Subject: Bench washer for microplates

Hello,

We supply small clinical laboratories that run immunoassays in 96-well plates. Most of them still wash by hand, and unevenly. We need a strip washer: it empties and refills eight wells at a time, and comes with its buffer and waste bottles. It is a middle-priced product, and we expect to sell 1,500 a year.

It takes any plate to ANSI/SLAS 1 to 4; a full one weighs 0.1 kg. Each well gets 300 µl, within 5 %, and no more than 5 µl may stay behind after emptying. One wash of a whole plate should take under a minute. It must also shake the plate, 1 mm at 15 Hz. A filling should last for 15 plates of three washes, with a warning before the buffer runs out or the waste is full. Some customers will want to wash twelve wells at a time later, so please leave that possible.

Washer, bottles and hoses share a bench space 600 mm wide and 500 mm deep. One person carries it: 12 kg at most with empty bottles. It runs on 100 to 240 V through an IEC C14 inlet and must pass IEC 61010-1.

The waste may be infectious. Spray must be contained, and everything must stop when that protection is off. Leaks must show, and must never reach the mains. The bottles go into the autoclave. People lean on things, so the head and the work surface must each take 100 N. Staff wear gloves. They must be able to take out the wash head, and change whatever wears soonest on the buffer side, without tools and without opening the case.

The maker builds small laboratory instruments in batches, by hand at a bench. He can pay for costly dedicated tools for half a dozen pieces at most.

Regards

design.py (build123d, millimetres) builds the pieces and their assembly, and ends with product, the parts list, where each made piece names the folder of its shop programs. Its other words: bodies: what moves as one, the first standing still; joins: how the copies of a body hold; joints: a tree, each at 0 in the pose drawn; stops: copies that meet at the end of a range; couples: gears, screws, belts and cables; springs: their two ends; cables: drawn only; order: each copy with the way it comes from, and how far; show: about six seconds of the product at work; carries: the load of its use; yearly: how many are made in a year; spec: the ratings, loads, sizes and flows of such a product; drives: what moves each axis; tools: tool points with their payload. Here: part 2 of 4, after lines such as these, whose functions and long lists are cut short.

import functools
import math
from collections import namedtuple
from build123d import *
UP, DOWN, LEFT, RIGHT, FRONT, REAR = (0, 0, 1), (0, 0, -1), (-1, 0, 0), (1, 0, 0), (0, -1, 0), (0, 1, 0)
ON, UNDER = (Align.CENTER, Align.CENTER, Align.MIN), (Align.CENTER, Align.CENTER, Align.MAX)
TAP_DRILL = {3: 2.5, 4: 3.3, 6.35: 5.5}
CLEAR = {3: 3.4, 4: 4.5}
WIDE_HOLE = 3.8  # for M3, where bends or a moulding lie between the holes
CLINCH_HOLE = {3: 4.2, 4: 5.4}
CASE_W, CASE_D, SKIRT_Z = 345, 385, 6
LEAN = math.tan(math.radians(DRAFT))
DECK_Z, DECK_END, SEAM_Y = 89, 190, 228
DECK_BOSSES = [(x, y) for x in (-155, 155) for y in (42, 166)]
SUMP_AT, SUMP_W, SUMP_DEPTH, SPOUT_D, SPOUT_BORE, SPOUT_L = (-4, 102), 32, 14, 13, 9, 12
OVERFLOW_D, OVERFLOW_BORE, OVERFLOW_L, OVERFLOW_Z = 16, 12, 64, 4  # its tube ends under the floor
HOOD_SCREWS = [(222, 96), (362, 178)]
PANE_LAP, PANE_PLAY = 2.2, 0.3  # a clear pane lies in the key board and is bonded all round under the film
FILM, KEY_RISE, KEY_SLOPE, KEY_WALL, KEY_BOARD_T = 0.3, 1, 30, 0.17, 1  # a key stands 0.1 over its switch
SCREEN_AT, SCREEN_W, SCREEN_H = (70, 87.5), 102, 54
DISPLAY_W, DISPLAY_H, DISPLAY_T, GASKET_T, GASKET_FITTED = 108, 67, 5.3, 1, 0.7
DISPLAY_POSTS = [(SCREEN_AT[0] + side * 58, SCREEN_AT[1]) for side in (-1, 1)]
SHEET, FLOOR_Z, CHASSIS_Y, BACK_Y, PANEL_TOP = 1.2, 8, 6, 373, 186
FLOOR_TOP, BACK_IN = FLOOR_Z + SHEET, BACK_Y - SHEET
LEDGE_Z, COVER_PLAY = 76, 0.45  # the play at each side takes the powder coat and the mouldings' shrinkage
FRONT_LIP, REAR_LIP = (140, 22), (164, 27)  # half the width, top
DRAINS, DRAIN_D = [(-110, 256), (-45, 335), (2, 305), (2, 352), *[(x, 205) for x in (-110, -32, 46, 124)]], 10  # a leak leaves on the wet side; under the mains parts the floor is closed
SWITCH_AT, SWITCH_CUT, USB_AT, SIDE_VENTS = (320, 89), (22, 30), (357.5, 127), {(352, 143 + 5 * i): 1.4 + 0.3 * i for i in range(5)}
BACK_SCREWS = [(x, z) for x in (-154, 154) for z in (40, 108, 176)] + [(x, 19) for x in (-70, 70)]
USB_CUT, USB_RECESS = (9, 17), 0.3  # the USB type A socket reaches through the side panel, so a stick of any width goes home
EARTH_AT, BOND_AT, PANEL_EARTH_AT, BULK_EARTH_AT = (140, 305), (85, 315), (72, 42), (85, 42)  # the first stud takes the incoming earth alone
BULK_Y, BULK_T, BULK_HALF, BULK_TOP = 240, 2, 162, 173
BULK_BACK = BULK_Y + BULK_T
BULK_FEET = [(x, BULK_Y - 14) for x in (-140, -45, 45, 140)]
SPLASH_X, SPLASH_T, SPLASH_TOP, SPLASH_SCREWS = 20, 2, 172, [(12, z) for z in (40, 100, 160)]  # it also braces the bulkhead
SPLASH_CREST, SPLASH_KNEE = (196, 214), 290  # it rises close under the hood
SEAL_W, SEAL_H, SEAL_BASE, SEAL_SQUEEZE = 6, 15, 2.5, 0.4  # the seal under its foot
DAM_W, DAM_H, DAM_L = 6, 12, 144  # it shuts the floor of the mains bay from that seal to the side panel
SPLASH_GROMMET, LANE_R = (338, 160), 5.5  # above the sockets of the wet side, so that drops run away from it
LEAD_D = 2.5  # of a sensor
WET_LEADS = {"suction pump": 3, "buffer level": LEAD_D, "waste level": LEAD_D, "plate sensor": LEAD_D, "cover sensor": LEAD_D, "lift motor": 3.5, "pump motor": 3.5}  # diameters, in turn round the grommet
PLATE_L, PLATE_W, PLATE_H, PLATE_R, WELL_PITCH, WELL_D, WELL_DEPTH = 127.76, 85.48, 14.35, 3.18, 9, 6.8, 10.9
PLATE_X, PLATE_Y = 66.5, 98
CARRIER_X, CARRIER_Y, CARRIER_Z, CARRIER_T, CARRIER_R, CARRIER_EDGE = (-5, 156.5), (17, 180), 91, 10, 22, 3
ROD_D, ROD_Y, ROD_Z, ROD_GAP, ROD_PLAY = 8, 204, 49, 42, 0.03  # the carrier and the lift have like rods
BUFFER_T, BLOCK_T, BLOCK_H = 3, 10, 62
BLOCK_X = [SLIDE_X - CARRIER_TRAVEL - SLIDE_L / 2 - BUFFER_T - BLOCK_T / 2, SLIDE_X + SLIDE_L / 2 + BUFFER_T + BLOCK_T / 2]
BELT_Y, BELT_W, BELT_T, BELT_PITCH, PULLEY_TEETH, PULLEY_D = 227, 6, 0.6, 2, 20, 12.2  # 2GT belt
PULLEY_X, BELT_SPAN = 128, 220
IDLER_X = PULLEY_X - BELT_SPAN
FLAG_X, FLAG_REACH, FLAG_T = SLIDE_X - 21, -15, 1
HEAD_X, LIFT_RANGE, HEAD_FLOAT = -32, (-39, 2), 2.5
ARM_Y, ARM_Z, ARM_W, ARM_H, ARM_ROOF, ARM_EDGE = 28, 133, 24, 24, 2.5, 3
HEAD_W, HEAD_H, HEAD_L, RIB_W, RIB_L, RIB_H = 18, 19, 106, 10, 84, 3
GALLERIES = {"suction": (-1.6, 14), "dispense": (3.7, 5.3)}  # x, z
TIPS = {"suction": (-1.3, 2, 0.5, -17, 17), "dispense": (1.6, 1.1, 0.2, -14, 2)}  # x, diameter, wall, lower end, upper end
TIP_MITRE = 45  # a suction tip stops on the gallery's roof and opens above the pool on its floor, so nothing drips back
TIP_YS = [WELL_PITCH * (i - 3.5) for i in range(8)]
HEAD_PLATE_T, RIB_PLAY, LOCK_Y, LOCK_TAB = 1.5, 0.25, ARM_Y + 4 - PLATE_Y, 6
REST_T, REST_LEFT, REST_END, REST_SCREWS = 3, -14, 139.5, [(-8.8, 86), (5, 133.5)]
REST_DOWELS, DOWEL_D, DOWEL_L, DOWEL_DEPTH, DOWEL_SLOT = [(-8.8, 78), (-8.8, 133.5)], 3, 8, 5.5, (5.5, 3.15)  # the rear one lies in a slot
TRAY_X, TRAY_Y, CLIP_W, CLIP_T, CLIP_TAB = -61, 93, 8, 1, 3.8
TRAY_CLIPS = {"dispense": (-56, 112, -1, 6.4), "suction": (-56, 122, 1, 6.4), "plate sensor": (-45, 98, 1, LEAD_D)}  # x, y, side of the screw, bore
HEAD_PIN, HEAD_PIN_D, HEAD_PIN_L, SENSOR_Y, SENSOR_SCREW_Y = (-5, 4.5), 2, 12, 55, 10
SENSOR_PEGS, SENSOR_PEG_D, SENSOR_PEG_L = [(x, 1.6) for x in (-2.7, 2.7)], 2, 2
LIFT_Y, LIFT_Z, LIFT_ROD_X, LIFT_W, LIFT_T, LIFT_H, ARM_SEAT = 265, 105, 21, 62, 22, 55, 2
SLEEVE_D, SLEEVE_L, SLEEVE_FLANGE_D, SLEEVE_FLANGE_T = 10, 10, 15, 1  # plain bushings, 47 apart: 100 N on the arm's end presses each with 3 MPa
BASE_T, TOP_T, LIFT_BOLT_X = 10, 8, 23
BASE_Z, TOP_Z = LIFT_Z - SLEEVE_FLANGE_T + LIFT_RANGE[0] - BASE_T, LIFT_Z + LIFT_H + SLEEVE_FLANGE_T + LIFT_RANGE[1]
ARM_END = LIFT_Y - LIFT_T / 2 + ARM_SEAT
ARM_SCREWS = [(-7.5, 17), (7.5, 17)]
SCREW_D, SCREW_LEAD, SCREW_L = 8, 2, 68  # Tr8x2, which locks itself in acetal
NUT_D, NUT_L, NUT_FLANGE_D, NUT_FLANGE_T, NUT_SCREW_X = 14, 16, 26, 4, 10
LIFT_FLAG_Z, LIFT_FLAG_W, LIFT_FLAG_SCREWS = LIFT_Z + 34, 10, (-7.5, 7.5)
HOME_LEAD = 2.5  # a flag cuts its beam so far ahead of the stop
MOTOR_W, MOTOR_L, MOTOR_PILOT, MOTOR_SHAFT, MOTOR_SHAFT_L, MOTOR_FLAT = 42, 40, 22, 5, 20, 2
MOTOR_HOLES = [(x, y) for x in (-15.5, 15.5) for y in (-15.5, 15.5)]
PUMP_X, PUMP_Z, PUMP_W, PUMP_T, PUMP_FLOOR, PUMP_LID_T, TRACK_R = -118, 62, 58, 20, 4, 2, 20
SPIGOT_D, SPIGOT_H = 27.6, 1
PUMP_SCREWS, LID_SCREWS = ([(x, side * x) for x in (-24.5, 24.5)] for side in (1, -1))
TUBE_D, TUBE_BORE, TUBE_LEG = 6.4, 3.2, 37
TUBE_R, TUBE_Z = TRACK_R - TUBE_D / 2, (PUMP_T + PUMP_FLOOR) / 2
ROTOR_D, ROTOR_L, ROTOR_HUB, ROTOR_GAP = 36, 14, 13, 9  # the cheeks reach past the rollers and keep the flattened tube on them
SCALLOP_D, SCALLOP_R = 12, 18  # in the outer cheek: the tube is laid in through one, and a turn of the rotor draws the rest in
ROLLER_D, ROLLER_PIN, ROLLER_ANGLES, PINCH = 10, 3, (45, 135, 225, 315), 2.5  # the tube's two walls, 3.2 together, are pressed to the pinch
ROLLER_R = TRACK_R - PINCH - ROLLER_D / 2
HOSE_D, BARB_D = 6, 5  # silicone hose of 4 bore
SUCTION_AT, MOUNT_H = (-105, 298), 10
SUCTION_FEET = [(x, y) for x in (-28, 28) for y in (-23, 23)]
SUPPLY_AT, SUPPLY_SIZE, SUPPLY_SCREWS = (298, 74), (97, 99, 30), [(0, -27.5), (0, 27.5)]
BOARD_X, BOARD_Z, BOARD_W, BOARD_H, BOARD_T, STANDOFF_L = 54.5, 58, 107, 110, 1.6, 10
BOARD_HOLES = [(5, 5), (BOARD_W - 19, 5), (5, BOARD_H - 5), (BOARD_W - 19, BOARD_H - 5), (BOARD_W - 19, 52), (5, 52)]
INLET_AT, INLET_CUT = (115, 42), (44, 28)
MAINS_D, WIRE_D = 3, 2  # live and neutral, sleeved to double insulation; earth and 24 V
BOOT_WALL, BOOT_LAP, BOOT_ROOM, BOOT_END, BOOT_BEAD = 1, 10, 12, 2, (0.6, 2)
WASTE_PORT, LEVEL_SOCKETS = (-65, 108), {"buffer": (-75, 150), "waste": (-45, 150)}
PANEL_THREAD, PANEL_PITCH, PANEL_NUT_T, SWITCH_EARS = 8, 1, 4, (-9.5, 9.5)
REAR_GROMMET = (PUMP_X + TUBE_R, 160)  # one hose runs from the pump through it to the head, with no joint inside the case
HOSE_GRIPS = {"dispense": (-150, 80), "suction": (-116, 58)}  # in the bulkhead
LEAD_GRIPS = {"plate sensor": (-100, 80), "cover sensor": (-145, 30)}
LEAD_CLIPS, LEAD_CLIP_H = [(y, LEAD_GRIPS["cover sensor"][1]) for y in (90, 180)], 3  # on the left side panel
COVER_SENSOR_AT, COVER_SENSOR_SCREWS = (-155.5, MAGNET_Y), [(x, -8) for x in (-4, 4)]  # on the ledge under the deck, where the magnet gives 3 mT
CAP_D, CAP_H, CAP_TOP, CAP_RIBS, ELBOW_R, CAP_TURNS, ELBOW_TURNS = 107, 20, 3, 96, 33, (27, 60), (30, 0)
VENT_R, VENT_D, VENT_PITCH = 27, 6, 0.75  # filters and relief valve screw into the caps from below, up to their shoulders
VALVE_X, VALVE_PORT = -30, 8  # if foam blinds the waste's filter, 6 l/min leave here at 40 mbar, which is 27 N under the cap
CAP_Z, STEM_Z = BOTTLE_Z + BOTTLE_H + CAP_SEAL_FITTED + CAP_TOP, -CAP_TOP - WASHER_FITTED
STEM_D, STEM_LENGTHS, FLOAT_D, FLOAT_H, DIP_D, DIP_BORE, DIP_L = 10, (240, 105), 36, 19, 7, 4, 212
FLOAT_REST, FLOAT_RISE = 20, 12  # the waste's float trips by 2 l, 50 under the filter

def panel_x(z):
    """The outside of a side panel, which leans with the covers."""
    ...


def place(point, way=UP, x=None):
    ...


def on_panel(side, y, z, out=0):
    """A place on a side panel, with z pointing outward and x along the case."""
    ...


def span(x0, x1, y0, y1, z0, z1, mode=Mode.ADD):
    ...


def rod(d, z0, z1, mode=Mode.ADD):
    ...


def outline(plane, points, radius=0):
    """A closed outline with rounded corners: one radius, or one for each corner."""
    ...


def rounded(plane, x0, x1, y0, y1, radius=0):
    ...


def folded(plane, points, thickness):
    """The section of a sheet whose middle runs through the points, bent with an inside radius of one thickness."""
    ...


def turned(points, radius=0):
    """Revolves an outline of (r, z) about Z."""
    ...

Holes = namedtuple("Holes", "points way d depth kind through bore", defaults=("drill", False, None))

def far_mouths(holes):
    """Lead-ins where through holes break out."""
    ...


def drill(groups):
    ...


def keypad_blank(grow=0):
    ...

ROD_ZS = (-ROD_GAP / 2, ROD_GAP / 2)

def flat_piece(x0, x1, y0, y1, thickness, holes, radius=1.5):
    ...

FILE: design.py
def make_lift_flag():
    return flat_piece(-12.5, SPLASH_X - HEAD_X - 5, -LIFT_FLAG_W / 2, LIFT_FLAG_W / 2, FLAG_T, [(x, 0) for x in LIFT_FLAG_SCREWS])


BUFFER_D, BUFFER_BORE = 18, ROD_D - 0.3


def make_buffer():
    with BuildPart() as buffer:
        rod(BUFFER_D, 0, BUFFER_T)
        rod(BUFFER_BORE, 0, BUFFER_T, Mode.SUBTRACT)
    return buffer.part


IDLER_W, SPACER_D, SPACER_NOSE, SPACER_BORE = 9, 12, 6.5, 4.2
SPACER_L = BULK_Y - BELT_Y - IDLER_W / 2
SPACER_PROFILE = [(SPACER_NOSE / 2, SPACER_L), (SPACER_NOSE / 2, SPACER_L - 1), (SPACER_D / 2, SPACER_L - 3), (SPACER_D / 2, 0)]


def make_idler_spacer():
    with BuildPart() as spacer:
        turned([(SPACER_BORE / 2, SPACER_L), *SPACER_PROFILE, (SPACER_BORE / 2, 0)])
    return spacer.part


# ---------------------------------------------------------------- head, arm and lift

HEAD_AT = Pos(HEAD_X, PLATE_Y, ARM_Z)  # the origin of arm, head and head plate
ARM_FRONT, ARM_REAR = ARM_Y - PLATE_Y, ARM_END - PLATE_Y
ARM_WINDOW = (92, 128)  # the hoses leave here
ARM_POCKET = [(-9.2, -60.5), (9.2, -60.5), (9.2, ARM_WINDOW[1]), (-ARM_W, ARM_WINDOW[1]), (-ARM_W, ARM_WINDOW[0]), (-5.6, ARM_WINDOW[0]), (-5.6, 73), (-9.2, 73)]
ARM_UNDER_HOLES = [*[Holes([(x, y, 0) for x, y in points], DOWN, 3, 6, "tap") for points in ([(0, LOCK_Y)], REST_SCREWS)],
                   Holes([(x, y, 0) for x, y in REST_DOWELS], DOWN, DOWEL_D - 0.02, DOWEL_DEPTH, "ream")]
ARM_REAR_HOLES = [Holes([(x, ARM_REAR, z) for x, z in ARM_SCREWS], REAR, 3, 9, "tap")]


def arm_plan():
    return outline(Plane.XY, [(-ARM_W / 2, ARM_FRONT), (ARM_W / 2, ARM_FRONT), (ARM_W / 2, ARM_REAR), (-ARM_W / 2, ARM_REAR)], (5, 5, 0, 0))


def arm_pocket():
    return outline(Plane.XY, ARM_POCKET, (3.2, 3.2, 3.2, 0, 0, 2, 0, 3.2))


def make_arm():
    with BuildPart() as arm:
        extrude(arm_plan(), ARM_H, dir=UP)
        fillet(arm.edges().group_by(Axis.Z)[-1].filter_by(lambda e: e.center().Y < ARM_REAR - 1), ARM_EDGE)
        extrude(arm_pocket(), ARM_H - ARM_ROOF, dir=UP, mode=Mode.SUBTRACT)
        drill(ARM_UNDER_HOLES + ARM_REAR_HOLES)
    return arm.part


PORT_THREAD, PORT_DEPTH, SEAL_SEAT, SEAL_BORE, GLUE_GAP = 6.35, 17, (7.4, 2.2), 5, 0.05
HEAD_END_HOLES = {way: [Holes([(x, way[1] * HEAD_L / 2, z) for x, z in GALLERIES.values()], way, PORT_THREAD, PORT_DEPTH, "tap", bore=SEAL_SEAT)] for way in (FRONT, REAR)}
TIP_SEATS = [Holes([(x, y, -RIB_H) for y in TIP_YS], DOWN, round(d + GLUE_GAP, 2), RIB_H + top) for x, d, _, _, top in TIPS.values()]  # each tip stops on its hole's flat floor
TIP_MOUTHS = [holes._replace(depth=0, kind="mouth") for holes in TIP_SEATS]  # the tips go in dry, and adhesive wicks in from here
DISPENSE_WAYS = [TIP_SEATS[1]._replace(d=0.8, depth=RIB_H + GALLERIES["dispense"][1] - 1, through=True)]
HEAD_PIN_HOLE = [Holes([(HEAD_PIN[0], HEAD_L / 2, HEAD_PIN[1])], REAR, HEAD_PIN_D + GLUE_GAP, HEAD_PIN_L / 2)]


def head_rib():
    return rounded(Plane.XY, -RIB_W / 2, RIB_W / 2, -RIB_L / 2, RIB_L / 2, 3)


def make_head():
    with BuildPart() as head:
        span(-HEAD_W / 2, HEAD_W / 2, -HEAD_L / 2, HEAD_L / 2, 0, HEAD_H)
        extrude(head_rib(), RIB_H, dir=DOWN)
        drill([Holes(HEAD_END_HOLES[FRONT][0].points, FRONT, TAP_DRILL[PORT_THREAD], HEAD_L)])
        drill(HEAD_END_HOLES[FRONT] + HEAD_END_HOLES[REAR] + TIP_SEATS + TIP_MOUTHS + DISPENSE_WAYS + HEAD_PIN_HOLE)
    return head.part


def tip(name, mitre=0):
    _, d, wall, low, high = TIPS[name]
    with BuildPart() as tube:
        rod(d, 0, high - low)
        rod(d - 2 * wall, 0, high - low, Mode.SUBTRACT)
        if mitre:
            split(bisect_by=Plane((d / 2, 0, high - low - 0.01), z_dir=Vector(UP).rotate(Axis.Y, -mitre)), keep=Keep.BOTTOM)
    return tube.part


def make_suction_tip():
    return tip("suction", TIP_MITRE)


def make_dispense_tip():
    return tip("dispense")


PLUG_D, PLUG_H, PLUG_L, PLUG_SLOT = 9, 5, 15, (1.5, 2)


def make_plug():
    neck, seat = SEAL_BORE / 2, SEAL_SEAT[1]
    with BuildPart() as plug:
        turned([(0, PLUG_H), (PLUG_D / 2, PLUG_H), (PLUG_D / 2, 0), (neck, 0), (neck, -seat), (PORT_THREAD / 2, -seat), (PORT_THREAD / 2, -PLUG_L + 0.7), (neck, -PLUG_L), (0, -PLUG_L)])
        span(-PLUG_D, PLUG_D, -PLUG_SLOT[0] / 2, PLUG_SLOT[0] / 2, PLUG_H - PLUG_SLOT[1], PLUG_H, Mode.SUBTRACT)
    return plug.part


def make_head_plate():
    """The head's lock. With its thumb screw eased it turns half round; the head then tips down off its rest and is drawn out forward."""
    with BuildPart() as plate:
        with BuildSketch():
            add(rounded(Plane.XY, -ARM_W / 2 - LOCK_TAB, ARM_W / 2, ARM_FRONT, 0, 4))
            with Locations((0, LOCK_Y)):
                Circle(-LOCK_Y - RIB_L / 2 - RIB_PLAY, mode=Mode.INTERSECT)
        extrude(amount=-HEAD_PLATE_T)
        drill([Holes([(0, LOCK_Y, 0)], UP, CLEAR[3], HEAD_PLATE_T)])
    return plate.part


def clip_reach(bore):
    """From the middle of a P-clip to its screw."""
    return bore / 2 + CLIP_T + CLIP_TAB


REST_HOLES = [Holes([(x, y, 0) for x, y in [*REST_SCREWS, (HEAD_PIN[0], SENSOR_Y + SENSOR_SCREW_Y)]], DOWN, CLEAR[3], REST_T, "sunk", True),
              Holes([(*REST_DOWELS[0], REST_T)], UP, DOWEL_D + 0.03, REST_T, "ream", True),
              Holes([(HEAD_PIN[0] + x, SENSOR_Y + y, REST_T) for x, y in SENSOR_PEGS], UP, SENSOR_PEG_D + 0.1, REST_T, through=True)]
CLIP_NUTS = Holes([(x, y + side * clip_reach(bore), 0) for x, y, side, bore in TRAY_CLIPS.values()], DOWN, CLINCH_HOLE[3], REST_T)


def make_head_rest():
    """It carries the head's rear end, the plate sensor and the hoses."""
    front, right = RIB_L / 2 + RIB_PLAY, ARM_W / 2
    plan = [(REST_LEFT, front), (right, front), (right, REST_END), (TRAY_X, REST_END), (TRAY_X, TRAY_Y), (REST_LEFT, TRAY_Y)]
    with BuildPart() as rest:
        extrude(outline(Plane.XY, plan, (1.5, 1.5, 1.5, 4, 4, 3)), REST_T, dir=UP)
        extrude(vents(REST_DOWELS[1:], *DOWEL_SLOT, True), REST_T, dir=UP, mode=Mode.SUBTRACT)
        drill([*REST_HOLES, CLIP_NUTS])
    return rest.part


LIFT_ROD_XS, LIFT_FRONT = (-LIFT_ROD_X, LIFT_ROD_X), BULK_BACK - LIFT_Y
ARM_SCREW_Z = ARM_Z - LIFT_Z + ARM_SCREWS[0][1]
LIFT_UNDER_HOLES = [Holes([(x, 0, 0) for x in LIFT_ROD_XS], DOWN, SLEEVE_D, LIFT_H, "ream", True),
                    Holes([(0, 0, 0)], DOWN, SCREW_D + 1, LIFT_H, through=True, bore=(NUT_D, NUT_L - NUT_FLANGE_T + 0.5)),
                    Holes([(x, 0, 0) for x in (-NUT_SCREW_X, NUT_SCREW_X)], DOWN, 3, 7.5, "tap")]
LIFT_MOUTHS = [far_mouths(LIFT_UNDER_HOLES[0])]
LIFT_REAR_HOLES = [Holes([(x, LIFT_T / 2, ARM_SCREW_Z) for x, _ in ARM_SCREWS], REAR, CLEAR[3], LIFT_T - ARM_SEAT, through=True, bore=(6, 2.5)),
                   Holes([(x, LIFT_T / 2, LIFT_FLAG_Z - LIFT_Z) for x in LIFT_FLAG_SCREWS], REAR, 3, 6, "tap")]


def arm_seat():
    """The groove in the lift slide that squares the arm."""
    return rounded(Plane.XZ.offset(LIFT_T / 2), -ARM_W / 2 - 0.05, ARM_W / 2 + 0.05, -8, LIFT_H + 8)


def make_lift_slide():
    with BuildPart() as slide:
        span(-LIFT_W / 2, LIFT_W / 2, -LIFT_T / 2, LIFT_T / 2, 0, LIFT_H)
        extrude(arm_seat(), ARM_SEAT, dir=REAR, mode=Mode.SUBTRACT)
        drill(LIFT_UNDER_HOLES + LIFT_MOUTHS + LIFT_REAR_HOLES)
    return slide.part


BASE_REAR, TOP_REAR, NUT_ROOM = MOTOR_W / 2, 10, (NUT_FLANGE_D + 2.5, 7.5)
BASE_TOP_HOLES = [Holes([(x, 0, BASE_T) for x in LIFT_ROD_XS], UP, ROD_D, BASE_T, "ream", True),
                  Holes([(0, 0, BASE_T)], UP, MOTOR_PILOT + 0.1, BASE_T, through=True, bore=NUT_ROOM),
                  Holes([(x, y, BASE_T) for x, y in MOTOR_HOLES], UP, CLEAR[3], BASE_T, through=True, bore=(6, 4))]
BASE_FRONT_HOLES = [Holes([(x, LIFT_FRONT, BASE_T / 2) for x in (-LIFT_BOLT_X, LIFT_BOLT_X)], FRONT, 4, 9.5, "tap")]
TOP_BORES = [Holes([(x, 0, 0) for x in LIFT_ROD_XS], DOWN, ROD_D, TOP_T, "ream", True)]
TOP_FRONT_HOLES = [Holes([(x, LIFT_FRONT, TOP_T / 2) for x in (-LIFT_BOLT_X, LIFT_BOLT_X)], FRONT, 4, 9.5, "tap")]
TOP_REAR_HOLES = [Holes([(x, TOP_REAR, TOP_T / 2) for x in LIFT_ROD_XS], REAR, 4, TOP_REAR - ROD_D / 2 + 1, "tap", True)]


def make_lift_base():
    with BuildPart() as base:
        span(-LIFT_W / 2, LIFT_W / 2, LIFT_FRONT, BASE_REAR, 0, BASE_T)
        drill(BASE_TOP_HOLES + BASE_FRONT_HOLES)
    return base.part


def make_lift_top():
    with BuildPart() as top:
        span(-LIFT_W / 2, LIFT_W / 2, LIFT_FRONT, TOP_REAR, 0, TOP_T)
        drill(TOP_BORES + TOP_FRONT_HOLES + TOP_REAR_HOLES)
    return top.part


# ---------------------------------------------------------------- dispense pump: z points to the rear, y down

PUMP_AT = place((PUMP_X, BACK_Y, PUMP_Z), REAR, RIGHT)
ROTOR_Z = TUBE_Z - ROTOR_L / 2
INSERT_D, INSERT_L = 4, 6
PUMP_TOP_HOLES = [Holes([(x, y, PUMP_T) for x, y in PUMP_SCREWS], UP, CLEAR[3], PUMP_T, through=True, bore=(6, 4)),
                  Holes([(x, y, PUMP_T) for x, y in LID_SCREWS], UP, INSERT_D, INSERT_L + 1.5), Holes([(0, 0, PUMP_T)], UP, 8, PUMP_T, through=True)]
PUMP_UNDER_HOLES = [Holes([(x, y, 0) for x, y in MOTOR_HOLES], DOWN, 6.8, 2)]  # room for the motor's screw heads
PILOT_SEAT = (MOTOR_PILOT + 0.04, 2.3)  # the NEMA 17 pilot centres the track on the shaft
PUMP_KEY_HOLE = [Holes([(0, -PUMP_W / 2, TUBE_Z)], FRONT, 4, PUMP_W / 2 - TRACK_R + 1, through=True)]  # a key reaches the rotor's set screw here
TUBE_WAY_W, TUBE_WAY_DEPTH = TUBE_D - 0.2, PUMP_T - TUBE_Z + TUBE_D / 2


def tube_ways():
    """Two slots, open toward the lid, that grip the tube."""
    return [rounded(Plane.XY, x - TUBE_WAY_W / 2, x + TUBE_WAY_W / 2, -PUMP_W / 2 - 4, 0, 2.5) for x in (-TUBE_R, TUBE_R)]


def pump_plan():
    return rounded(Plane.XY, -PUMP_W / 2, PUMP_W / 2, -PUMP_W / 2, PUMP_W / 2, 4)


def make_pump_body():
    with BuildPart() as body:
        extrude(pump_plan(), PUMP_T, dir=UP)
        rod(2 * TRACK_R, PUMP_FLOOR, PUMP_T, Mode.SUBTRACT)
        rod(SPIGOT_D, -SPIGOT_H, 0)
        rod(PILOT_SEAT[0], -SPIGOT_H, PILOT_SEAT[1] - SPIGOT_H, Mode.SUBTRACT)
        for way in tube_ways():
            extrude(Pos(0, 0, PUMP_T) * way, TUBE_WAY_DEPTH, dir=DOWN, mode=Mode.SUBTRACT)
        drill(PUMP_TOP_HOLES + PUMP_UNDER_HOLES + PUMP_KEY_HOLE)
    return body.part


def make_pump_lid():
    return flat_piece(-PUMP_W / 2, PUMP_W / 2, -PUMP_W / 2, PUMP_W / 2, PUMP_LID_T, LID_SCREWS, 4)


ROLLERS = [tuple(Vector(ROLLER_R, 0).rotate(Axis.Z, angle))[:2] for angle in ROLLER_ANGLES]
ROTOR_CHEEK, ROTOR_BORE = (ROTOR_L - ROTOR_GAP) / 2, MOTOR_SHAFT + 0.02
ROTOR_PIN_HOLES = [Holes([(x, y, ROTOR_L) for x, y in ROLLERS], UP, ROLLER_PIN - 0.02, ROTOR_L, "ream", True)]
SCALLOPS = [tuple(Vector(SCALLOP_R, 0).rotate(Axis.Z, angle + 45))[:2] for angle in ROLLER_ANGLES]
ROTOR_SET_HOLE = [Holes([(0, -ROTOR_HUB / 2, ROTOR_L / 2)], FRONT, 3, ROTOR_HUB / 2 - 1, "tap", True)]


def make_rotor():
    bore, hub, rim = ROTOR_BORE / 2, ROTOR_HUB / 2, ROTOR_D / 2
    with BuildPart() as rotor:
        turned([(bore, 0), (rim, 0), (rim, ROTOR_CHEEK), (hub, ROTOR_CHEEK), (hub, ROTOR_L - ROTOR_CHEEK), (rim, ROTOR_L - ROTOR_CHEEK), (rim, ROTOR_L), (bore, ROTOR_L)])
        with Locations(*SCALLOPS):
            rod(SCALLOP_D, ROTOR_L - ROTOR_CHEEK, ROTOR_L, Mode.SUBTRACT)
        drill(ROTOR_PIN_HOLES + ROTOR_SET_HOLE)
    return rotor.part


ROLLER_L, ROLLER_BORE, ROLLER_CHAMFER = ROTOR_GAP - 0.4, 3.1, 0.3


def make_roller():
    with BuildPart() as roller:
        rod(ROLLER_D, 0, ROLLER_L)
        chamfer(roller.edges().filter_by(GeomType.CIRCLE), ROLLER_CHAMFER)
        rod(ROLLER_BORE, 0, ROLLER_L, Mode.SUBTRACT)
    return roller.part


# ---------------------------------------------------------------- sheet metal

def vents(points, length, width, upright=False):
    """Vent slots about the points."""
    with BuildSketch() as slots:
        with Locations(*points):
            SlotOverall(length, width, rotation=90 * upright)
    return slots.sketch


def make_chassis():
    mid = lambda z: panel_x(z) - SHEET / 2
    floor, start, end = FLOOR_Z + SHEET / 2, 20, BACK_IN - 2 * SHEET
    with BuildPart() as side:
        extrude(folded(Plane.XZ.offset(-start), [(0, floor), (mid(floor), floor), (mid(PANEL_TOP + 5), PANEL_TOP + 5)], SHEET), end - start, dir=REAR)
        top = [(start, 0), (start, 68), (211, 68), (211, 160), (250, 166), (300, PANEL_TOP), (end, PANEL_TOP), (end, 0)]
        extrude(outline(Plane.YZ, top, (0, 0, 22, 6, 0, 6, 0, 0)), CASE_W, dir=RIGHT, mode=Mode.INTERSECT)
        ledge = LEDGE_Z - SHEET / 2
        extrude(folded(Plane.XZ.offset(-start), [(mid(60), 60), (mid(ledge), ledge), (147, ledge)], SHEET), 160, dir=REAR)
        lean = Plane((mid(PANEL_TOP - 1), 0, PANEL_TOP - 1), (1, 0, LEAN), (-LEAN, 0, 1))
        extrude(folded(lean, [(0, end - 5), (0, BACK_IN - SHEET / 2), (-18, BACK_IN - SHEET / 2)], SHEET), PANEL_TOP - 33, dir=-lean.z_dir)
    with BuildPart() as chassis:
        add(side.part)
        mirror(about=Plane.YZ)
        for y, (half, top) in ((CHASSIS_Y, FRONT_LIP), (BACK_IN - SHEET / 2, REAR_LIP)):
            extrude(folded(Plane.YZ, [(y, top), (y, floor), (DECK_END, floor)], SHEET), half, both=True)
        drill([Holes([(x, y, FLOOR_TOP) for x, y in BULK_FEET], UP, CLEAR[4], SHEET), Holes([(*at, FLOOR_TOP) for at in (EARTH_AT, BOND_AT)], UP, 4, SHEET),
               Holes([(SUCTION_AT[0] + x, SUCTION_AT[1] + y, FLOOR_TOP) for x, y in SUCTION_FEET], UP, CLEAR[3], SHEET),
               Holes([(x, y, FLOOR_TOP) for x, y in DECK_BOSSES], UP, 10, SHEET), Holes([(x, y, LEDGE_Z) for x, y in DECK_BOSSES], UP, WIDE_HOLE, SHEET),
               Holes([(x, BACK_IN, z) for x, z in BACK_SCREWS], REAR, CLINCH_HOLE[3], SHEET), Holes([(x, y, FLOOR_TOP) for x, y in DRAINS], UP, DRAIN_D, SHEET),
               Holes([(*SUMP_AT, FLOOR_TOP)], UP, OVERFLOW_D + 2, SHEET),
               Holes([(COVER_SENSOR_AT[0] + x, COVER_SENSOR_AT[1] + y, LEDGE_Z) for x, y in COVER_SENSOR_SCREWS], UP, CLINCH_HOLE[3], SHEET)])
        for hand in (-1, 1):
            with Locations(*[on_panel(hand, y, z) for y, z in HOOD_SCREWS]):
                rod(CLINCH_HOLE[3], -SHEET - 0.1, 0.1, Mode.SUBTRACT)
        for at, d in SIDE_VENTS.items():
            with Locations(on_panel(1, *at)):
                rod(d, -2, 1, Mode.SUBTRACT)
        for at, size in ((SWITCH_AT, SWITCH_CUT), (USB_AT, USB_CUT)):
            with Locations(on_panel(1, *at)):
                Box(*size, 4, mode=Mode.SUBTRACT)
    return chassis.part


BACK_VENTS = [(x, z) for z in (100, 155) for x in (64 + 9 * i for i in range(8))] + [(x + 9 * i, 60) for x, count in ((-60, 6), (31, 3)) for i in range(count)]
STANDOFFS = [(BOARD_X + x, BOARD_Z + z) for x, z in BOARD_HOLES]
MOTOR_SCREWS = {name: [(x0 + x, z0 + z) for x, z in MOTOR_HOLES] for name, (x0, z0) in (("carrier", (PULLEY_X, ROD_Z)), ("pump", (PUMP_X, PUMP_Z)))}
PUMP_NUTS = [(PUMP_X + x, PUMP_Z - y) for x, y in PUMP_SCREWS]
GROMMET_HOLE, LEAD_GRIP_HOLE, HARNESS_HOLE = 12, 8, 22


def make_rear_panel():
    edge = [(-panel_x(FLOOR_Z), FLOOR_Z), (panel_x(FLOOR_Z), FLOOR_Z), (panel_x(PANEL_TOP), PANEL_TOP), (-panel_x(PANEL_TOP), PANEL_TOP)]
    face = Plane.XZ.offset(-BACK_Y)
    with BuildPart() as panel:
        extrude(outline(face, edge, 2), SHEET, dir=FRONT)
        extrude(face * vents([(x, z - 10) for x, z in BACK_VENTS], 24, 4, True), SHEET, dir=FRONT, mode=Mode.SUBTRACT)
        for points, d in ((BACK_SCREWS + SPLASH_SCREWS, WIDE_HOLE), (STANDOFFS + PUMP_NUTS, CLINCH_HOLE[3]), ([PANEL_EARTH_AT], 4), ([REAR_GROMMET], GROMMET_HOLE),
                          ([WASTE_PORT, *LEVEL_SOCKETS.values()], PANEL_THREAD + 0.2), ([(PUMP_X, PUMP_Z)], SPIGOT_D + 1), (MOTOR_SCREWS["pump"], CLEAR[3])):
            drill([Holes([(x, BACK_Y, z) for x, z in points], REAR, d, SHEET)])
        with Locations((INLET_AT[0], BACK_Y, INLET_AT[1])):
            Box(INLET_CUT[0], 4, INLET_CUT[1], mode=Mode.SUBTRACT)
    return panel.part


def bulk_holes(points, d):
    return Holes([(x, BULK_Y, z) for x, z in points], FRONT, d, BULK_T)


CARRIER_HOME = (FLAG_X + FLAG_REACH, CARRIER_Z + FLAG_T / 2)
LIFT_BOLTS = [(HEAD_X + x, z) for z in (BASE_Z + BASE_T / 2, TOP_Z + TOP_T / 2) for x in (-LIFT_BOLT_X, LIFT_BOLT_X)]
BLOCK_BOLTS = [(x, ROD_Z + z) for x in BLOCK_X for z in ROD_ZS]
HOME_NUTS = [(CARRIER_HOME[0], CARRIER_HOME[1] + z) for z in SWITCH_EARS]


def make_bulkhead():
    floor, wall = FLOOR_TOP + BULK_T / 2, BULK_Y + BULK_T / 2
    with BuildPart() as bulkhead:
        extrude(folded(Plane.YZ, [(BULK_Y - 22, floor), (wall, floor), (wall, BULK_TOP)], BULK_T), BULK_HALF, both=True)
        face = Plane.XZ.offset(-BULK_Y)
        window = rounded(face, HEAD_X - ARM_W / 2 - 2, HEAD_X + ARM_W / 2 + 2, ARM_Z + LIFT_RANGE[0] - 2, ARM_Z + ARM_H + LIFT_RANGE[1] + 2, 2)
        extrude([*window.faces(), *(face * vents([(IDLER_X, ROD_Z)], 10.5, CLEAR[4])).faces()], BULK_T, dir=REAR, mode=Mode.SUBTRACT)
        drill([bulk_holes([(PULLEY_X, ROD_Z)], MOTOR_PILOT + 0.3), bulk_holes(MOTOR_SCREWS["carrier"], CLEAR[3]), bulk_holes(SPLASH_SCREWS, WIDE_HOLE),
               bulk_holes(LIFT_BOLTS + BLOCK_BOLTS, CLEAR[4]), bulk_holes([CARRIER_HOME], 6),
               bulk_holes(HOSE_GRIPS.values(), GROMMET_HOLE), bulk_holes(LEAD_GRIPS.values(), LEAD_GRIP_HOLE), bulk_holes([BULK_EARTH_AT], 4), bulk_holes(HOME_NUTS, CLINCH_HOLE[3]),
               Holes([(x, y, FLOOR_TOP + BULK_T) for x, y in BULK_FEET], UP, CLINCH_HOLE[4], BULK_T)])
    return bulkhead.part


LIFT_HOME = (LIFT_Y + LIFT_T / 2 + FLAG_T / 2, LIFT_FLAG_Z + LIFT_FLAG_W / 2 + LIFT_RANGE[1] - HOME_LEAD)

def make_splash_wall():
    mid, front, rear = SPLASH_X + SPLASH_T / 2, BULK_BACK + SPLASH_T / 2, BACK_IN - SPLASH_T / 2
    through = lambda points, d: Holes([(SPLASH_X, y, z) for y, z in points], LEFT, d, SPLASH_T)
    with BuildPart() as wall:
        extrude(folded(Plane.XY.offset(30), [(3, front), (mid, front), (mid, rear), (3, rear)], SPLASH_T), SPLASH_TOP - 30, dir=UP)
        y0, y1, foot = BULK_BACK + 5, BACK_IN - 5, FLOOR_TOP + SEAL_BASE - SEAL_SQUEEZE
        web = [(y0, foot), (y0, SPLASH_CREST[0]), (SPLASH_KNEE, SPLASH_CREST[1]), (y1, SPLASH_CREST[1]), (y1, foot)]
        extrude(outline(Plane.YZ.offset(SPLASH_X), web, (1, 4, 20, 4, 1)), SPLASH_T, dir=RIGHT)
        drill([Holes([(x, BULK_BACK, z) for x, z in SPLASH_SCREWS], FRONT, CLINCH_HOLE[3], SPLASH_T), Holes([(x, BACK_IN, z) for x, z in SPLASH_SCREWS], REAR, CLINCH_HOLE[3], SPLASH_T),
               through([(SUPPLY_AT[0] + y, SUPPLY_AT[1] + z) for y, z in SUPPLY_SCREWS], CLEAR[3]), through([SPLASH_GROMMET], HARNESS_HOLE),
               through([(LIFT_HOME[0] + y, LIFT_HOME[1]) for y in SWITCH_EARS], CLINCH_HOLE[3]), through([LIFT_HOME], 6)])
    return wall.part


SEAL_L = BACK_IN - SHEET - BULK_BACK
SEAL_SECTION = [(side * x, y) for side in (1, -1) for x, y in [(SEAL_W / 2, 0), (SEAL_W / 2, SEAL_H), (SPLASH_T / 2, SEAL_H), (SPLASH_T / 2, SEAL_BASE)][::side]]


def make_wall_seal():
    """A channel on the splash wall's foot, from the bulkhead to the rear lip; both its ends are bedded in sealant."""
    with BuildPart() as seal:
        extrude(outline(Plane.XY, SEAL_SECTION), SEAL_L, dir=UP)
    return seal.part


def make_floor_dam():
    """Bonded on the floor behind the bulkhead; both its ends are bedded in sealant."""
    with BuildPart() as dam:
        Box(DAM_W, DAM_H, DAM_L, align=ON)
    return dam.part


# ---------------------------------------------------------------- boards and display fittings

def make_main_board():
    with BuildPart() as board:
        extrude(rounded(Plane.XY, 0, BOARD_W, 0, BOARD_H, 2), BOARD_T, dir=UP)
        drill([Holes([(x, y, BOARD_T) for x, y in BOARD_HOLES], UP, 3.2, BOARD_T)])
    return board.part


def make_key_board():
    with BuildPart() as board:
        extrude(keypad_blank(PANE_LAP + PANE_PLAY), KEY_BOARD_T)
    return board.part


PANE_SIZE, PANE_R = (SCREEN_W + 2 * PANE_LAP, SCREEN_H + 2 * PANE_LAP), 1.5


def make_pane():
    with BuildPart() as pane:
        with BuildSketch():
            RectangleRounded(*PANE_SIZE, PANE_R)
        extrude(amount=KEY_BOARD_T)
    return pane.part


GASKET_SIZE, GASKET_WINDOW, GASKET_R = (DISPLAY_W + 1, DISPLAY_H), (SCREEN_W + 0.6, SCREEN_H + 1), 1


def make_gasket():
    with BuildPart() as gasket:
        with BuildSketch():
            RectangleRounded(*GASKET_SIZE, GASKET_R)
            RectangleRounded(*GASKET_WINDOW, GASKET_R, mode=Mode.SUBTRACT)
        extrude(amount=GASKET_T)
    return gasket.part


def make_display_strap():
    return flat_piece(-63, 63, -15, 15, SHEET, [(x - SCREEN_AT[0], 0) for x, _ in DISPLAY_POSTS], 4)


# ---------------------------------------------------------------- bought parts

def hexagon(across, z0, z1, mode=Mode.ADD):
    with BuildSketch(Plane.XY.offset(z0)) as flats:
        RegularPolygon(across / 2, 6, major_radius=False)
    extrude(flats.sketch, z1 - z0, mode=mode)


def shank(d, length):
    return [(d / 2, 0), (d / 2, 0.12 * d - length), (0.38 * d, -length), (0, -length)]


@functools.cache
def socket_screw(d, length):  # ISO 4762
    r = {3: 2.75, 4: 3.5}[d]
    with BuildPart() as screw:
        turned([(0, d), (r - 0.1 * d, d), (r, 0.9 * d), (r, 0), *shank(d, length)])
        hexagon({3: 2.5, 4: 3}[d], 0.45 * d, d, Mode.SUBTRACT)
    return screw.part


@functools.cache
def button_screw(d, length):  # ISO 7380
    r, h = 0.95 * d, 0.55 * d
    with BuildPart() as screw:
        with BuildSketch(Plane.XZ):
            with BuildLine():
                Polyline((r, 0.15 * h), (r, 0), *shank(d, length), (0, h), (0.4 * r, h))
                RadiusArc((0.4 * r, h), (r, 0.15 * h), 1.2 * d)
            make_face()
        revolve(axis=Axis.Z)
        hexagon({3: 2, 4: 2.5}[d], 0.35 * h, h, Mode.SUBTRACT)
    return screw.part


@functools.cache
def sunk_screw(length):  # ISO 10642 M3
    with BuildPart() as screw:
        turned([(0, 0), (3.36, 0), (1.5, -1.86), *shank(3, length)[1:]])
        hexagon(2, -1.3, 0, Mode.SUBTRACT)
    return screw.part


@functools.cache
def tapping_screw(d, length):
    with BuildPart() as screw:
        turned([(0, 0.83 * d), (0.62 * d, 0.83 * d), (0.95 * d, 0.48 * d), (0.95 * d, 0), (d / 2, 0), (d / 2, 0.8 * d - length), (0.1 * d, -length), (0, -length)])
        for w, l in ((0.1 * d, 0.45 * d), (0.45 * d, 0.1 * d)):
            span(-w, w, -l, l, 0.4 * d, d, Mode.SUBTRACT)
    return screw.part


@functools.cache
def set_screw(d, length):  # ISO 4026
    with BuildPart() as screw:
        turned([(0, 0), *shank(d, length)])
        hexagon(d / 2, -0.5 * d, 0, Mode.SUBTRACT)
    return screw.part


@functools.cache
def thumb_screw():  # DIN 653 M3 x 6
    with BuildPart() as screw:
        turned([(0, 2.5), (5.7, 2.5), (6, 2.2), (6, 0), *shank(3, 6)])
    return screw.part


@functools.cache
def ring(outer, bore, z0, z1):
    with BuildPart() as sleeve:
        rod(outer, z0, z1)
        if bore:
            rod(bore, z0, z1, Mode.SUBTRACT)
    return sleeve.part


@functools.cache
def nut(d, across, height):
    with BuildPart() as body:
        hexagon(across, 0, height)
        rod(d, 0, height, Mode.SUBTRACT)
    return body.part


@functools.cache
def clinch_nut(d):
    with BuildPart() as body:
        rod({3: 6.3, 4: 7.9}[d], 0, d / 2)
        rod(CLINCH_HOLE[d], -0.9, 0)
        rod(d, -0.9, d / 2, Mode.SUBTRACT)
    return body.part


@functools.cache
def pin(d, length):
    with BuildPart() as body:
        rod(d, 0, length)
        chamfer(body.edges().filter_by(GeomType.CIRCLE), 0.3)
    return body.part


@functools.cache
def foot(d, height):
    with BuildPart() as body:
        Cone(0.42 * d, d / 2, height, align=UNDER)
    return body.part


@functools.cache
def grommet(hole, bore, sheet):
    with BuildPart() as body:
        turned([(bore / 2, -1.5), (hole / 2 + 0.8, -1.5), (hole / 2 + 0.8, 0), (hole / 2, 0), (hole / 2, sheet), (hole / 2 + 2, sheet), (hole / 2 + 2, sheet + 2), (bore / 2, sheet + 2)])
    return body.part


def lane(name):
    """Where a lead passes the harness grommet, about its middle."""
    return Vector(LANE_R, 0).rotate(Axis.Z, 360 * list(WET_LEADS).index(name) / len(WET_LEADS))


def harness_grommet():
    """A closed membrane that seals round each lead."""
    with BuildPart() as body:
        add(grommet(HARNESS_HOLE, 0, SPLASH_T))
        for name, d in WET_LEADS.items():
            with Locations(lane(name)):
                rod(d + 0.1, -2, SPLASH_T + 2, Mode.SUBTRACT)
    return body.part


@functools.cache
def p_clip(bore):
    """It lies on z = 0, round a hose along x, with its tab toward +y."""
    r, reach = bore / 2 + CLIP_T, clip_reach(bore)
    with BuildPart() as clip:
        span(-CLIP_W / 2, CLIP_W / 2, 0, reach + CLIP_W / 2, 0, 2 * CLIP_T)
        with Locations(place((0, 0, r), RIGHT)):
            Cylinder(r, CLIP_W)
            Cylinder(bore / 2, CLIP_W, mode=Mode.SUBTRACT)
        drill([Holes([(0, reach, 2 * CLIP_T)], UP, CLEAR[3], 2 * CLIP_T)])
    return clip.part


@functools.cache
def lead_clip():
    """Its adhesive back lies on z = 0, and the lead along x."""
    with BuildPart() as clip:
        extrude(rounded(Plane.XY, -6, 6, -6, 6, 1.5), 1.2, dir=UP)
        span(-3, 3, -2.5, 2.5, 0, LEAD_CLIP_H + 2.5)
        with Locations(place((0, 0, LEAD_CLIP_H), RIGHT)):
            Cylinder(LEAD_D / 2, 6, mode=Mode.SUBTRACT)
    return clip.part


@functools.cache
def cable_tie():
    """Drawn tight round two mains wires that run along z, side by side in x."""
    with BuildPart() as tie:
        with BuildSketch():
            SlotCenterToCenter(MAINS_D, MAINS_D + 2)
            SlotCenterToCenter(MAINS_D, MAINS_D, mode=Mode.SUBTRACT)
        extrude(amount=1.25, both=True)
        span(-2, 2, MAINS_D / 2 + 0.5, MAINS_D / 2 + 4, -2, 2)
    return tie.part


def flanged_bushing():
    """Its flange lies under z = 0."""
    bore, seat, end = ROD_D / 2 + 0.01, SLEEVE_D / 2 + 0.02, SLEEVE_L - SLEEVE_FLANGE_T
    with BuildPart() as sleeve:
        turned([(bore, end), (seat - 0.3, end), (seat, end - 0.5), (seat, 0), (SLEEVE_FLANGE_D / 2, 0), (SLEEVE_FLANGE_D / 2, -SLEEVE_FLANGE_T), (bore, -SLEEVE_FLANGE_T)])
    return sleeve.part


@functools.cache
def stepper():
    """NEMA 17 stator: face on z = 0, socket toward +y."""
    with BuildPart() as stator:
        for z0, z1, corner in ((-MOTOR_L, -31, 3), (-31, -9, 5.5), (-9, 0, 3)):
            with BuildSketch(Plane.XY.offset(z0)) as stack:
                Rectangle(MOTOR_W, MOTOR_W)
                chamfer(stack.vertices(), corner)
            extrude(amount=z1 - z0)
        rod(MOTOR_PILOT, 0, 2)
        span(-8, 8, MOTOR_W / 2, MOTOR_W / 2 + 6, -MOTOR_L + 1, -MOTOR_L + 9)
        rod(MOTOR_SHAFT + 0.06, -MOTOR_L + 3, 2, Mode.SUBTRACT)
        drill([Holes([(x, y, 0) for x, y in MOTOR_HOLES], UP, 3, 5.5)])
    return stator.part


@functools.cache
def stepper_shaft(screw=False):
    with BuildPart() as shaft:
        rod(MOTOR_SHAFT, -MOTOR_L + 3.1, 2.1 if screw else MOTOR_SHAFT_L)
        if screw:
            turned([(0, 2.1), (SCREW_D / 2, 2.1), (SCREW_D / 2, SCREW_L - 1), (SCREW_D / 2 - 1, SCREW_L), (0, SCREW_L)])
        else:
            span(-3, 3, -3, -MOTOR_FLAT, 3, MOTOR_SHAFT_L, Mode.SUBTRACT)
    return shaft.part


NUT_HOLES = Holes([(x, 0, -NUT_FLANGE_T) for x in (-NUT_SCREW_X, NUT_SCREW_X)], DOWN, 3.2, NUT_FLANGE_T)


def lift_nut():
    r, top = NUT_D / 2 - 0.05, NUT_L - NUT_FLANGE_T
    with BuildPart() as flange_nut:
        turned([(SCREW_D / 2, top), (r - 0.5, top), (r, top - 0.5), (r, 0), (NUT_FLANGE_D / 2, 0), (NUT_FLANGE_D / 2, -NUT_FLANGE_T), (SCREW_D / 2, -NUT_FLANGE_T)])
        drill([NUT_HOLES])
    return flange_nut.part


def toothed_wheel(bore, hub):
    """A 20-tooth 2GT wheel about the middle of its belt."""
    with BuildPart() as wheel:
        rod(PULLEY_D, -3.5, 3.5)
        with PolarLocations(PULLEY_D / 2 - 0.2, PULLEY_TEETH):
            Cylinder(0.55, 7, mode=Mode.SUBTRACT)
        rod(16, 3.5, 4.3)
        rod(16, -3.5 - hub, -3.5)
        rod(bore, -12, 12, Mode.SUBTRACT)
        if hub > 2:
            drill([Holes([(0, -8, -7.5)], FRONT, 3, 7)])
    return wheel.part


def belt():
    with BuildPart() as loop:
        with BuildSketch():
            SlotCenterToCenter(BELT_SPAN, PULLEY_D + 2 * BELT_T)
            SlotCenterToCenter(BELT_SPAN, PULLEY_D, mode=Mode.SUBTRACT)
        extrude(amount=BELT_W / 2, both=True)
    return loop.part


@functools.cache
def slot_switch():
    """Slotted optical switch: ears along x, slot across them."""
    with BuildPart() as switch:
        span(-12.5, 12.5, -3.2, 3.2, 0, 3)
        for x0, x1 in ((-6, -1.6), (1.6, 6)):
            span(x0, x1, -3.2, 3.2, 3, 11)
        span(-2, 2, -1.5, 1.5, -5, 0)
        drill([Holes([(x, 0, 3) for x in SWITCH_EARS], UP, 3.2, 3)])
    return switch.part


SENSOR_LEAD = (1.7, 14, 4.5)


def plate_sensor():
    """A small slotted optical switch: its slot is open upward and to the front."""
    with BuildPart() as sensor:
        span(-3.8, 3.8, 0, SENSOR_LEAD[1], 0, 7)
        span(-1.6, 1.6, 0, 6.5, 0, 7, Mode.SUBTRACT)
        with Locations(*SENSOR_PEGS):
            rod(SENSOR_PEG_D, -SENSOR_PEG_L, 0)
        drill([Holes([(0, SENSOR_SCREW_Y, 0)], DOWN, 3, 6)])
    return sensor.part


COVER_SENSOR_LEAD, COVER_SENSOR_EAR = (7, 0, 4), 3


def cover_sensor():
    """A Hall switch, potted, with its chip close under its top."""
    with BuildPart() as sensor:
        span(-7, 7, -4, 4, 0, 7)
        span(-7, 7, -12, -4, 0, COVER_SENSOR_EAR)
        drill([Holes([(x, y, COVER_SENSOR_EAR) for x, y in COVER_SENSOR_SCREWS], UP, CLEAR[3], COVER_SENSOR_EAR)])
    return sensor.part


BARB_BORE = 2.8


def barb(d, z0, z1):
    """The outline of a hose barb that points from z0 to z1."""
    middle = (z0 + z1) / 2
    return [(d / 2 - 0.5, z0), (d / 2 - 0.5, middle), (d / 2, middle), (d / 2 - 0.6, z1)]


@functools.cache
def head_barb():
    with BuildPart() as fitting:
        turned([(1.2, -PLUG_L), (PORT_THREAD / 2, -PLUG_L), (PORT_THREAD / 2, -SEAL_SEAT[1]), (SEAL_BORE / 2, -SEAL_SEAT[1]), (SEAL_BORE / 2, 0), *barb(BARB_D, 0, 13), (1.2, 13)])
        hexagon(8, 0, 4)
        rod(2.4, 0, 4, Mode.SUBTRACT)
    return fitting.part


@functools.cache
def tube_union():
    with BuildPart() as union:
        turned([(1.1, -8), *barb(TUBE_BORE + 1, 0, -8)[::-1], (4, 0), (4, 2), *barb(BARB_D, 2, 11), (1.1, 11)])
    return union.part


UNION_THREAD, UNION_NIPPLE, PORT_INSIDE = 5, 6, 12
WASTE_HOSE_D, PORT_HEX, PORT_OUTER_THREAD = 7.5, 4, 10
PORT_OUTSIDE = PORT_HEX + UNION_THREAD


def waste_port():
    """At each end a nipple, on which a union nut clamps the hose."""
    r, outer, inner_end, outer_end = PANEL_THREAD / 2, PORT_OUTER_THREAD / 2, PORT_INSIDE + UNION_NIPPLE, PORT_OUTSIDE + UNION_NIPPLE
    with BuildPart() as port:
        turned([(BARB_BORE / 2, -inner_end), *barb(BARB_D, -PORT_INSIDE, -inner_end)[::-1], (r, -PORT_INSIDE), (r, 0), (outer, 0), (outer, PORT_OUTSIDE),
                *barb(BARB_D, PORT_OUTSIDE, outer_end), (BARB_BORE / 2, outer_end)])
        hexagon(12, 0, PORT_HEX)
        rod(BARB_BORE, 0, PORT_HEX, Mode.SUBTRACT)
    return port.part


@functools.cache
def union_nut(d=PANEL_THREAD, hose=HOSE_D):
    with BuildPart() as body:
        hexagon(d + 2, 0, UNION_THREAD + UNION_NIPPLE)
        rod(d, 0, UNION_THREAD, Mode.SUBTRACT)
        rod(hose + 0.2, 0, UNION_THREAD + UNION_NIPPLE, Mode.SUBTRACT)
    return body.part


@functools.cache
def level_socket():
    with BuildPart() as socket:
        turned([(0, -13), (2.5, -13), (2.5, -9), (PANEL_THREAD / 2, -9), (PANEL_THREAD / 2, 0), (6, 0), (6, 2), (4.5, 2), (4.5, 14), (2.5, 20), (0, 20)])
    return socket.part


@functools.cache
def o_ring(bore, cord):
    with BuildPart() as seal:
        Torus((bore + cord) / 2, cord / 2)
    return seal.part


def pump_tube():
    with BuildPart() as tube:
        with BuildLine():
            Line((-TUBE_R, -TUBE_LEG), (-TUBE_R, 0))
            ThreePointArc((-TUBE_R, 0), (0, TUBE_R), (TUBE_R, 0))
            Line((TUBE_R, 0), (TUBE_R, -TUBE_LEG))
        with BuildSketch(Plane((-TUBE_R, -TUBE_LEG, 0), z_dir=REAR)):
            Circle(TUBE_D / 2)
            Circle(TUBE_BORE / 2, mode=Mode.SUBTRACT)
        sweep()
    return tube.part


SUCTION_H = 50
SUCTION_PORTS = [(-34, y, SUCTION_H + 1 + UNION_THREAD + UNION_NIPPLE) for y in (-9, 9)]


def suction_pump():
    with BuildPart() as pump:
        extrude(rounded(Plane.XY, -33, 33, -28, 28, 5), 5, dir=UP)
        extrude(rounded(Plane.XY, -52, -16, -17, 17, 4), SUCTION_H, dir=UP)
        with Locations(place((-16, 0, 21), RIGHT)):
            rod(33, 0, 52)
        for x, y, z in SUCTION_PORTS:
            with Locations((x, y)):
                rod(PANEL_THREAD, SUCTION_H, z - UNION_NIPPLE)
                rod(BARB_D, SUCTION_H, z)
        drill([Holes(SUCTION_PORTS, UP, 3, 12), Holes([(x, y, 0) for x, y in SUCTION_FEET], DOWN, 3, 5)])
    return pump.part


@functools.cache
def rubber_mount():
    with BuildPart() as mount:
        rod(10, 0, MOUNT_H)
        rod(3, MOUNT_H, MOUNT_H + 5)
        rod(3, 0, 6, Mode.SUBTRACT)
    return mount.part


SUPPLY_TERMINALS = {name: 19 - 9.5 * i for i, name in enumerate(("live", "neutral", "earth", "minus", "plus"))}


def power_supply():
    """Its base on z = 0, and its covered terminals along the edge at +y."""
    w, l, h = SUPPLY_SIZE
    with BuildPart() as supply:
        span(-w / 2, w / 2, -l / 2, l / 2 - 14, 0, h)
        span(-w / 2, w / 2, l / 2 - 14, l / 2, 0, 6)
        span(-25, 25, l / 2 - 13, l / 2 - 1, 6, 20)
        with Locations((0, -7, h)), GridLocations(8, 1, 10, 1):
            Box(3, 60, 2, mode=Mode.SUBTRACT)
        drill([Holes([(x, y, 0) for x, y in SUPPLY_SCREWS], DOWN, 3, 5)])
    return supply.part


def boot_bead(w, h, depth):
    """The bead in a boot's mouth, and so the groove that takes it."""
    height, width = BOOT_BEAD
    with BuildPart() as bead:
        span(-w, w, -h, h, BOOT_LAP - depth - width, BOOT_LAP - depth)
        span(height - w, w - height, height - h, h - height, -depth, 0, Mode.SUBTRACT)
    return bead.part


def snap_in(cut, bezel, depth):
    """Bezel, body and catches of a part that snaps into a panel cut-out."""
    w, h = cut[0] / 2 - 0.1, cut[1] / 2 - 0.1
    extrude(rounded(Plane.XY, -w - bezel, w + bezel, -h - bezel, h + bezel, 1.5), 2.5, dir=UP)
    span(-w, w, -h, h, -depth, 0)
    add(boot_bead(w, h, depth), mode=Mode.SUBTRACT)
    for side in (-1, 1):
        catch = [(side * (h - 1), -SHEET - 0.05), (side * (h + 0.6), -SHEET - 0.05), (side * h, -8), (side * (h - 1), -8)]
        extrude(outline(Plane.YZ, catch), 4, both=True)
        span(-w, w, side * (h - 1.6) - 0.6, side * (h - 1.6) + 0.6, -depth + 3, -0.5, Mode.SUBTRACT)


SWITCH_TABS = [(x, y, -28) for x in (-5, 5) for y in (-6, 6)]
INLET_TABS = [(x, 0, -40) for x in (-12, 0, 12)]
SWITCH_DEPTH, INLET_DEPTH = 19, 32


def rocker_switch():
    with BuildPart() as switch:
        snap_in(SWITCH_CUT, 1.7, SWITCH_DEPTH)
        extrude(outline(Plane.YZ, [(-11, 2), (-9.5, 8.5), (0, 4.2), (11, 3), (11, 2)], (0, 0.8, 12, 0, 0)), 8.5, both=True)
        for x, y, z in SWITCH_TABS:
            span(x - 3.15, x + 3.15, y - 0.4, y + 0.4, z, -SWITCH_DEPTH)
    return switch.part


def mains_inlet():
    """IEC 60320 C14, with a fuse drawer and a filter."""
    with BuildPart() as inlet:
        snap_in(INLET_CUT, 1.7, INLET_DEPTH)
        mouth = [(-17, -8), (7.5, -8), (7.5, 3), (2.5, 8), (-12, 8), (-17, 3)]
        extrude(outline(Plane.XY.offset(2.5), mouth, 1.5), 17, dir=DOWN, mode=Mode.SUBTRACT)
        for x, y in ((-11.75, -2), (-4.75, 2), (2.25, -2)):
            span(x - 1, x + 1, y - 2, y + 2, -14.5, -2)
        span(11, 20, -11, 11, 2.5, 3.5)
        for x, y, z in INLET_TABS:
            span(x - 3.15, x + 3.15, y - 0.4, y + 0.4, z, -INLET_DEPTH)
    return inlet.part


def boot(cut, depth, tabs, wires):
    """Its bead snaps into a groove round the back of the switch or the inlet, and its end grips each wire, so a receptacle that slips off its tab stays inside."""
    w, h, mouth, end = cut[0] / 2 - 0.1, cut[1] / 2 - 0.1, BOOT_LAP - depth, tabs[0][2] - BOOT_ROOM
    with BuildPart() as sleeve:
        extrude(rounded(Plane.XY.offset(mouth), -w - BOOT_WALL, w + BOOT_WALL, -h - BOOT_WALL, h + BOOT_WALL, BOOT_WALL), mouth - end + BOOT_END, dir=DOWN)
        span(-w, w, -h, h, end, mouth, Mode.SUBTRACT)
        add(boot_bead(w, h, depth))
        drill([Holes([(x, y, end)], UP, d, BOOT_END) for (x, y, _), d in zip(tabs, wires)])
    return sleeve.part


def display():
    with BuildPart() as module:
        span(-DISPLAY_W / 2, DISPLAY_W / 2, -DISPLAY_H / 2, DISPLAY_H / 2, -DISPLAY_T, 0)
        span(-10, 10, 20, 26, -DISPLAY_T - 3, -DISPLAY_T)
    return module.part


def microplate():
    with BuildPart() as plate:
        extrude(rounded(Plane.XY, -PLATE_L / 2, PLATE_L / 2, -PLATE_W / 2, PLATE_W / 2, PLATE_R), 2.5, dir=UP)
        extrude(rounded(Plane.XY, 1.6 - PLATE_L / 2, PLATE_L / 2 - 1.6, 1.6 - PLATE_W / 2, PLATE_W / 2 - 1.6, 2), PLATE_H, dir=UP)
        extrude(rounded(Plane.XY, 2.8 - PLATE_L / 2, PLATE_L / 2 - 2.8, 2.8 - PLATE_W / 2, PLATE_W / 2 - 2.8, 1), PLATE_H - 1.2, dir=UP, mode=Mode.SUBTRACT)
        with GridLocations(WELL_PITCH, WELL_PITCH, 12, 8):
            rod(WELL_D + 1.4, PLATE_H - WELL_DEPTH - 1, PLATE_H)
            rod(WELL_D, PLATE_H - WELL_DEPTH, PLATE_H, Mode.SUBTRACT)
    return plate.part


STEM_THREAD = 8 - STEM_Z


def level_stem(length, gland):
    """The stem of a reed float switch: its shoulder on z = 0, under the cap; the float rides between two collars."""
    r, rest = STEM_D / 2, FLOAT_REST - length
    with BuildPart() as stem:
        turned([(0, STEM_THREAD), (PANEL_THREAD / 2, STEM_THREAD), (PANEL_THREAD / 2, 0), (8, 0), (8, -3), (r, -3), (r, 2 - length), (r - 2, -length), (0, -length)])
        for collar in (rest - 2, rest + FLOAT_H + FLOAT_RISE):
            rod(STEM_D + 3, collar, collar + 2)
        rod(PANEL_THREAD - 0.2, STEM_THREAD, STEM_THREAD + gland)
    return stem.part


ELBOW_MOUTH, WASTE_MOUTH = (14, 0, 4.6), (17, 0, 8)
WASTE_CLAMP = WASTE_MOUTH[0] - UNION_NIPPLE - UNION_THREAD  # here the thread for the waste hose's union nut starts


@functools.cache
def elbow(mouth=ELBOW_MOUTH, clamped=False):
    r, (end, _, middle) = PANEL_THREAD / 2, mouth
    with BuildPart() as fitting:
        turned([(0, -22), *barb(BARB_D, -11, -22)[::-1], (r, -11), (r, 0), (5.5, 0), (5.5, 1.5), (4.2, 1.5), (4.2, middle + 4), (0, middle + 4)])
        with Locations(place((0, 0, middle), RIGHT)):
            rod(7, 0, 8)
            if clamped:
                rod(PORT_OUTER_THREAD, WASTE_CLAMP, WASTE_CLAMP + UNION_THREAD)
            rod(BARB_D - 1, 8, end - 4)
            with Locations((0, 0, end)):
                Cone(BARB_D / 2, BARB_D / 2 - 0.6, 4, align=UNDER)
            rod(BARB_BORE, 0, end, Mode.SUBTRACT)
        rod(BARB_BORE, -22, middle + 2, Mode.SUBTRACT)
    return fitting.part


@functools.cache
def vent_filter():
    """It hangs under the cap, and stops mist and foam."""
    r = VENT_D / 2
    with BuildPart() as housing:
        turned([(2, CAP_TOP), (r - 0.3, CAP_TOP), (r, CAP_TOP - 0.8), (r, 0), (5, 0), (5, -2), (17, -4), (17, -8), (5, -10), (5, -14), (3.5, -14), (3.5, -9), (15.5, -7), (15.5, -6.2), (0, -6.2),
                (0, -5.8), (15.5, -5.8), (15.5, -5), (2, -3)])
    return housing.part


def relief_valve():
    """It hangs under the waste's cap."""
    r = VALVE_PORT / 2
    with BuildPart() as valve:
        turned([(3, CAP_TOP), (r - 0.3, CAP_TOP), (r, CAP_TOP - 0.8), (r, 0), (7, 0), (7, -10), (4, -10), (4, -8), (0, -8), (0, -7), (5.8, -7), (5.8, -1.5), (3, -1.5)])
    return valve.part


def waste_spout():
    """It slows the jet to 3.5 m/s and lays it on the bottle's wall, away from the filter."""
    drop, reach, bore = 28, 10, 6
    with BuildPart() as spout:
        rod(bore + 2, -drop - bore / 2 - 1, 0)
        with Locations(place((0, 0, -drop), RIGHT)):
            rod(bore + 1.8, 0, reach)
            rod(bore - 0.2, 0, reach, Mode.SUBTRACT)
        rod(bore, -drop - bore / 2, -10, Mode.SUBTRACT)
        rod(BARB_D - 1, -10, 0, Mode.SUBTRACT)
    return spout.part


def inlet_filter():
    with BuildPart() as strainer:
        turned([(BARB_BORE / 2, 9), *barb(BARB_D, 0, 9)[::-1], (7, 0), (7, -14), (0, -14), (0, -12), (5, -12), (5, -2), (BARB_BORE / 2, -2)])
    return strainer.part


# ---------------------------------------------------------------- places

FLIP = Rot(180, 0, 0)
CARRIER_MOTOR = place((PULLEY_X, BULK_BACK, ROD_Z), FRONT, RIGHT)
PULLEY = place((PULLEY_X, BELT_Y, ROD_Z), FRONT, LEFT)
IDLER = place((IDLER_X, BELT_Y, ROD_Z), FRONT, RIGHT)
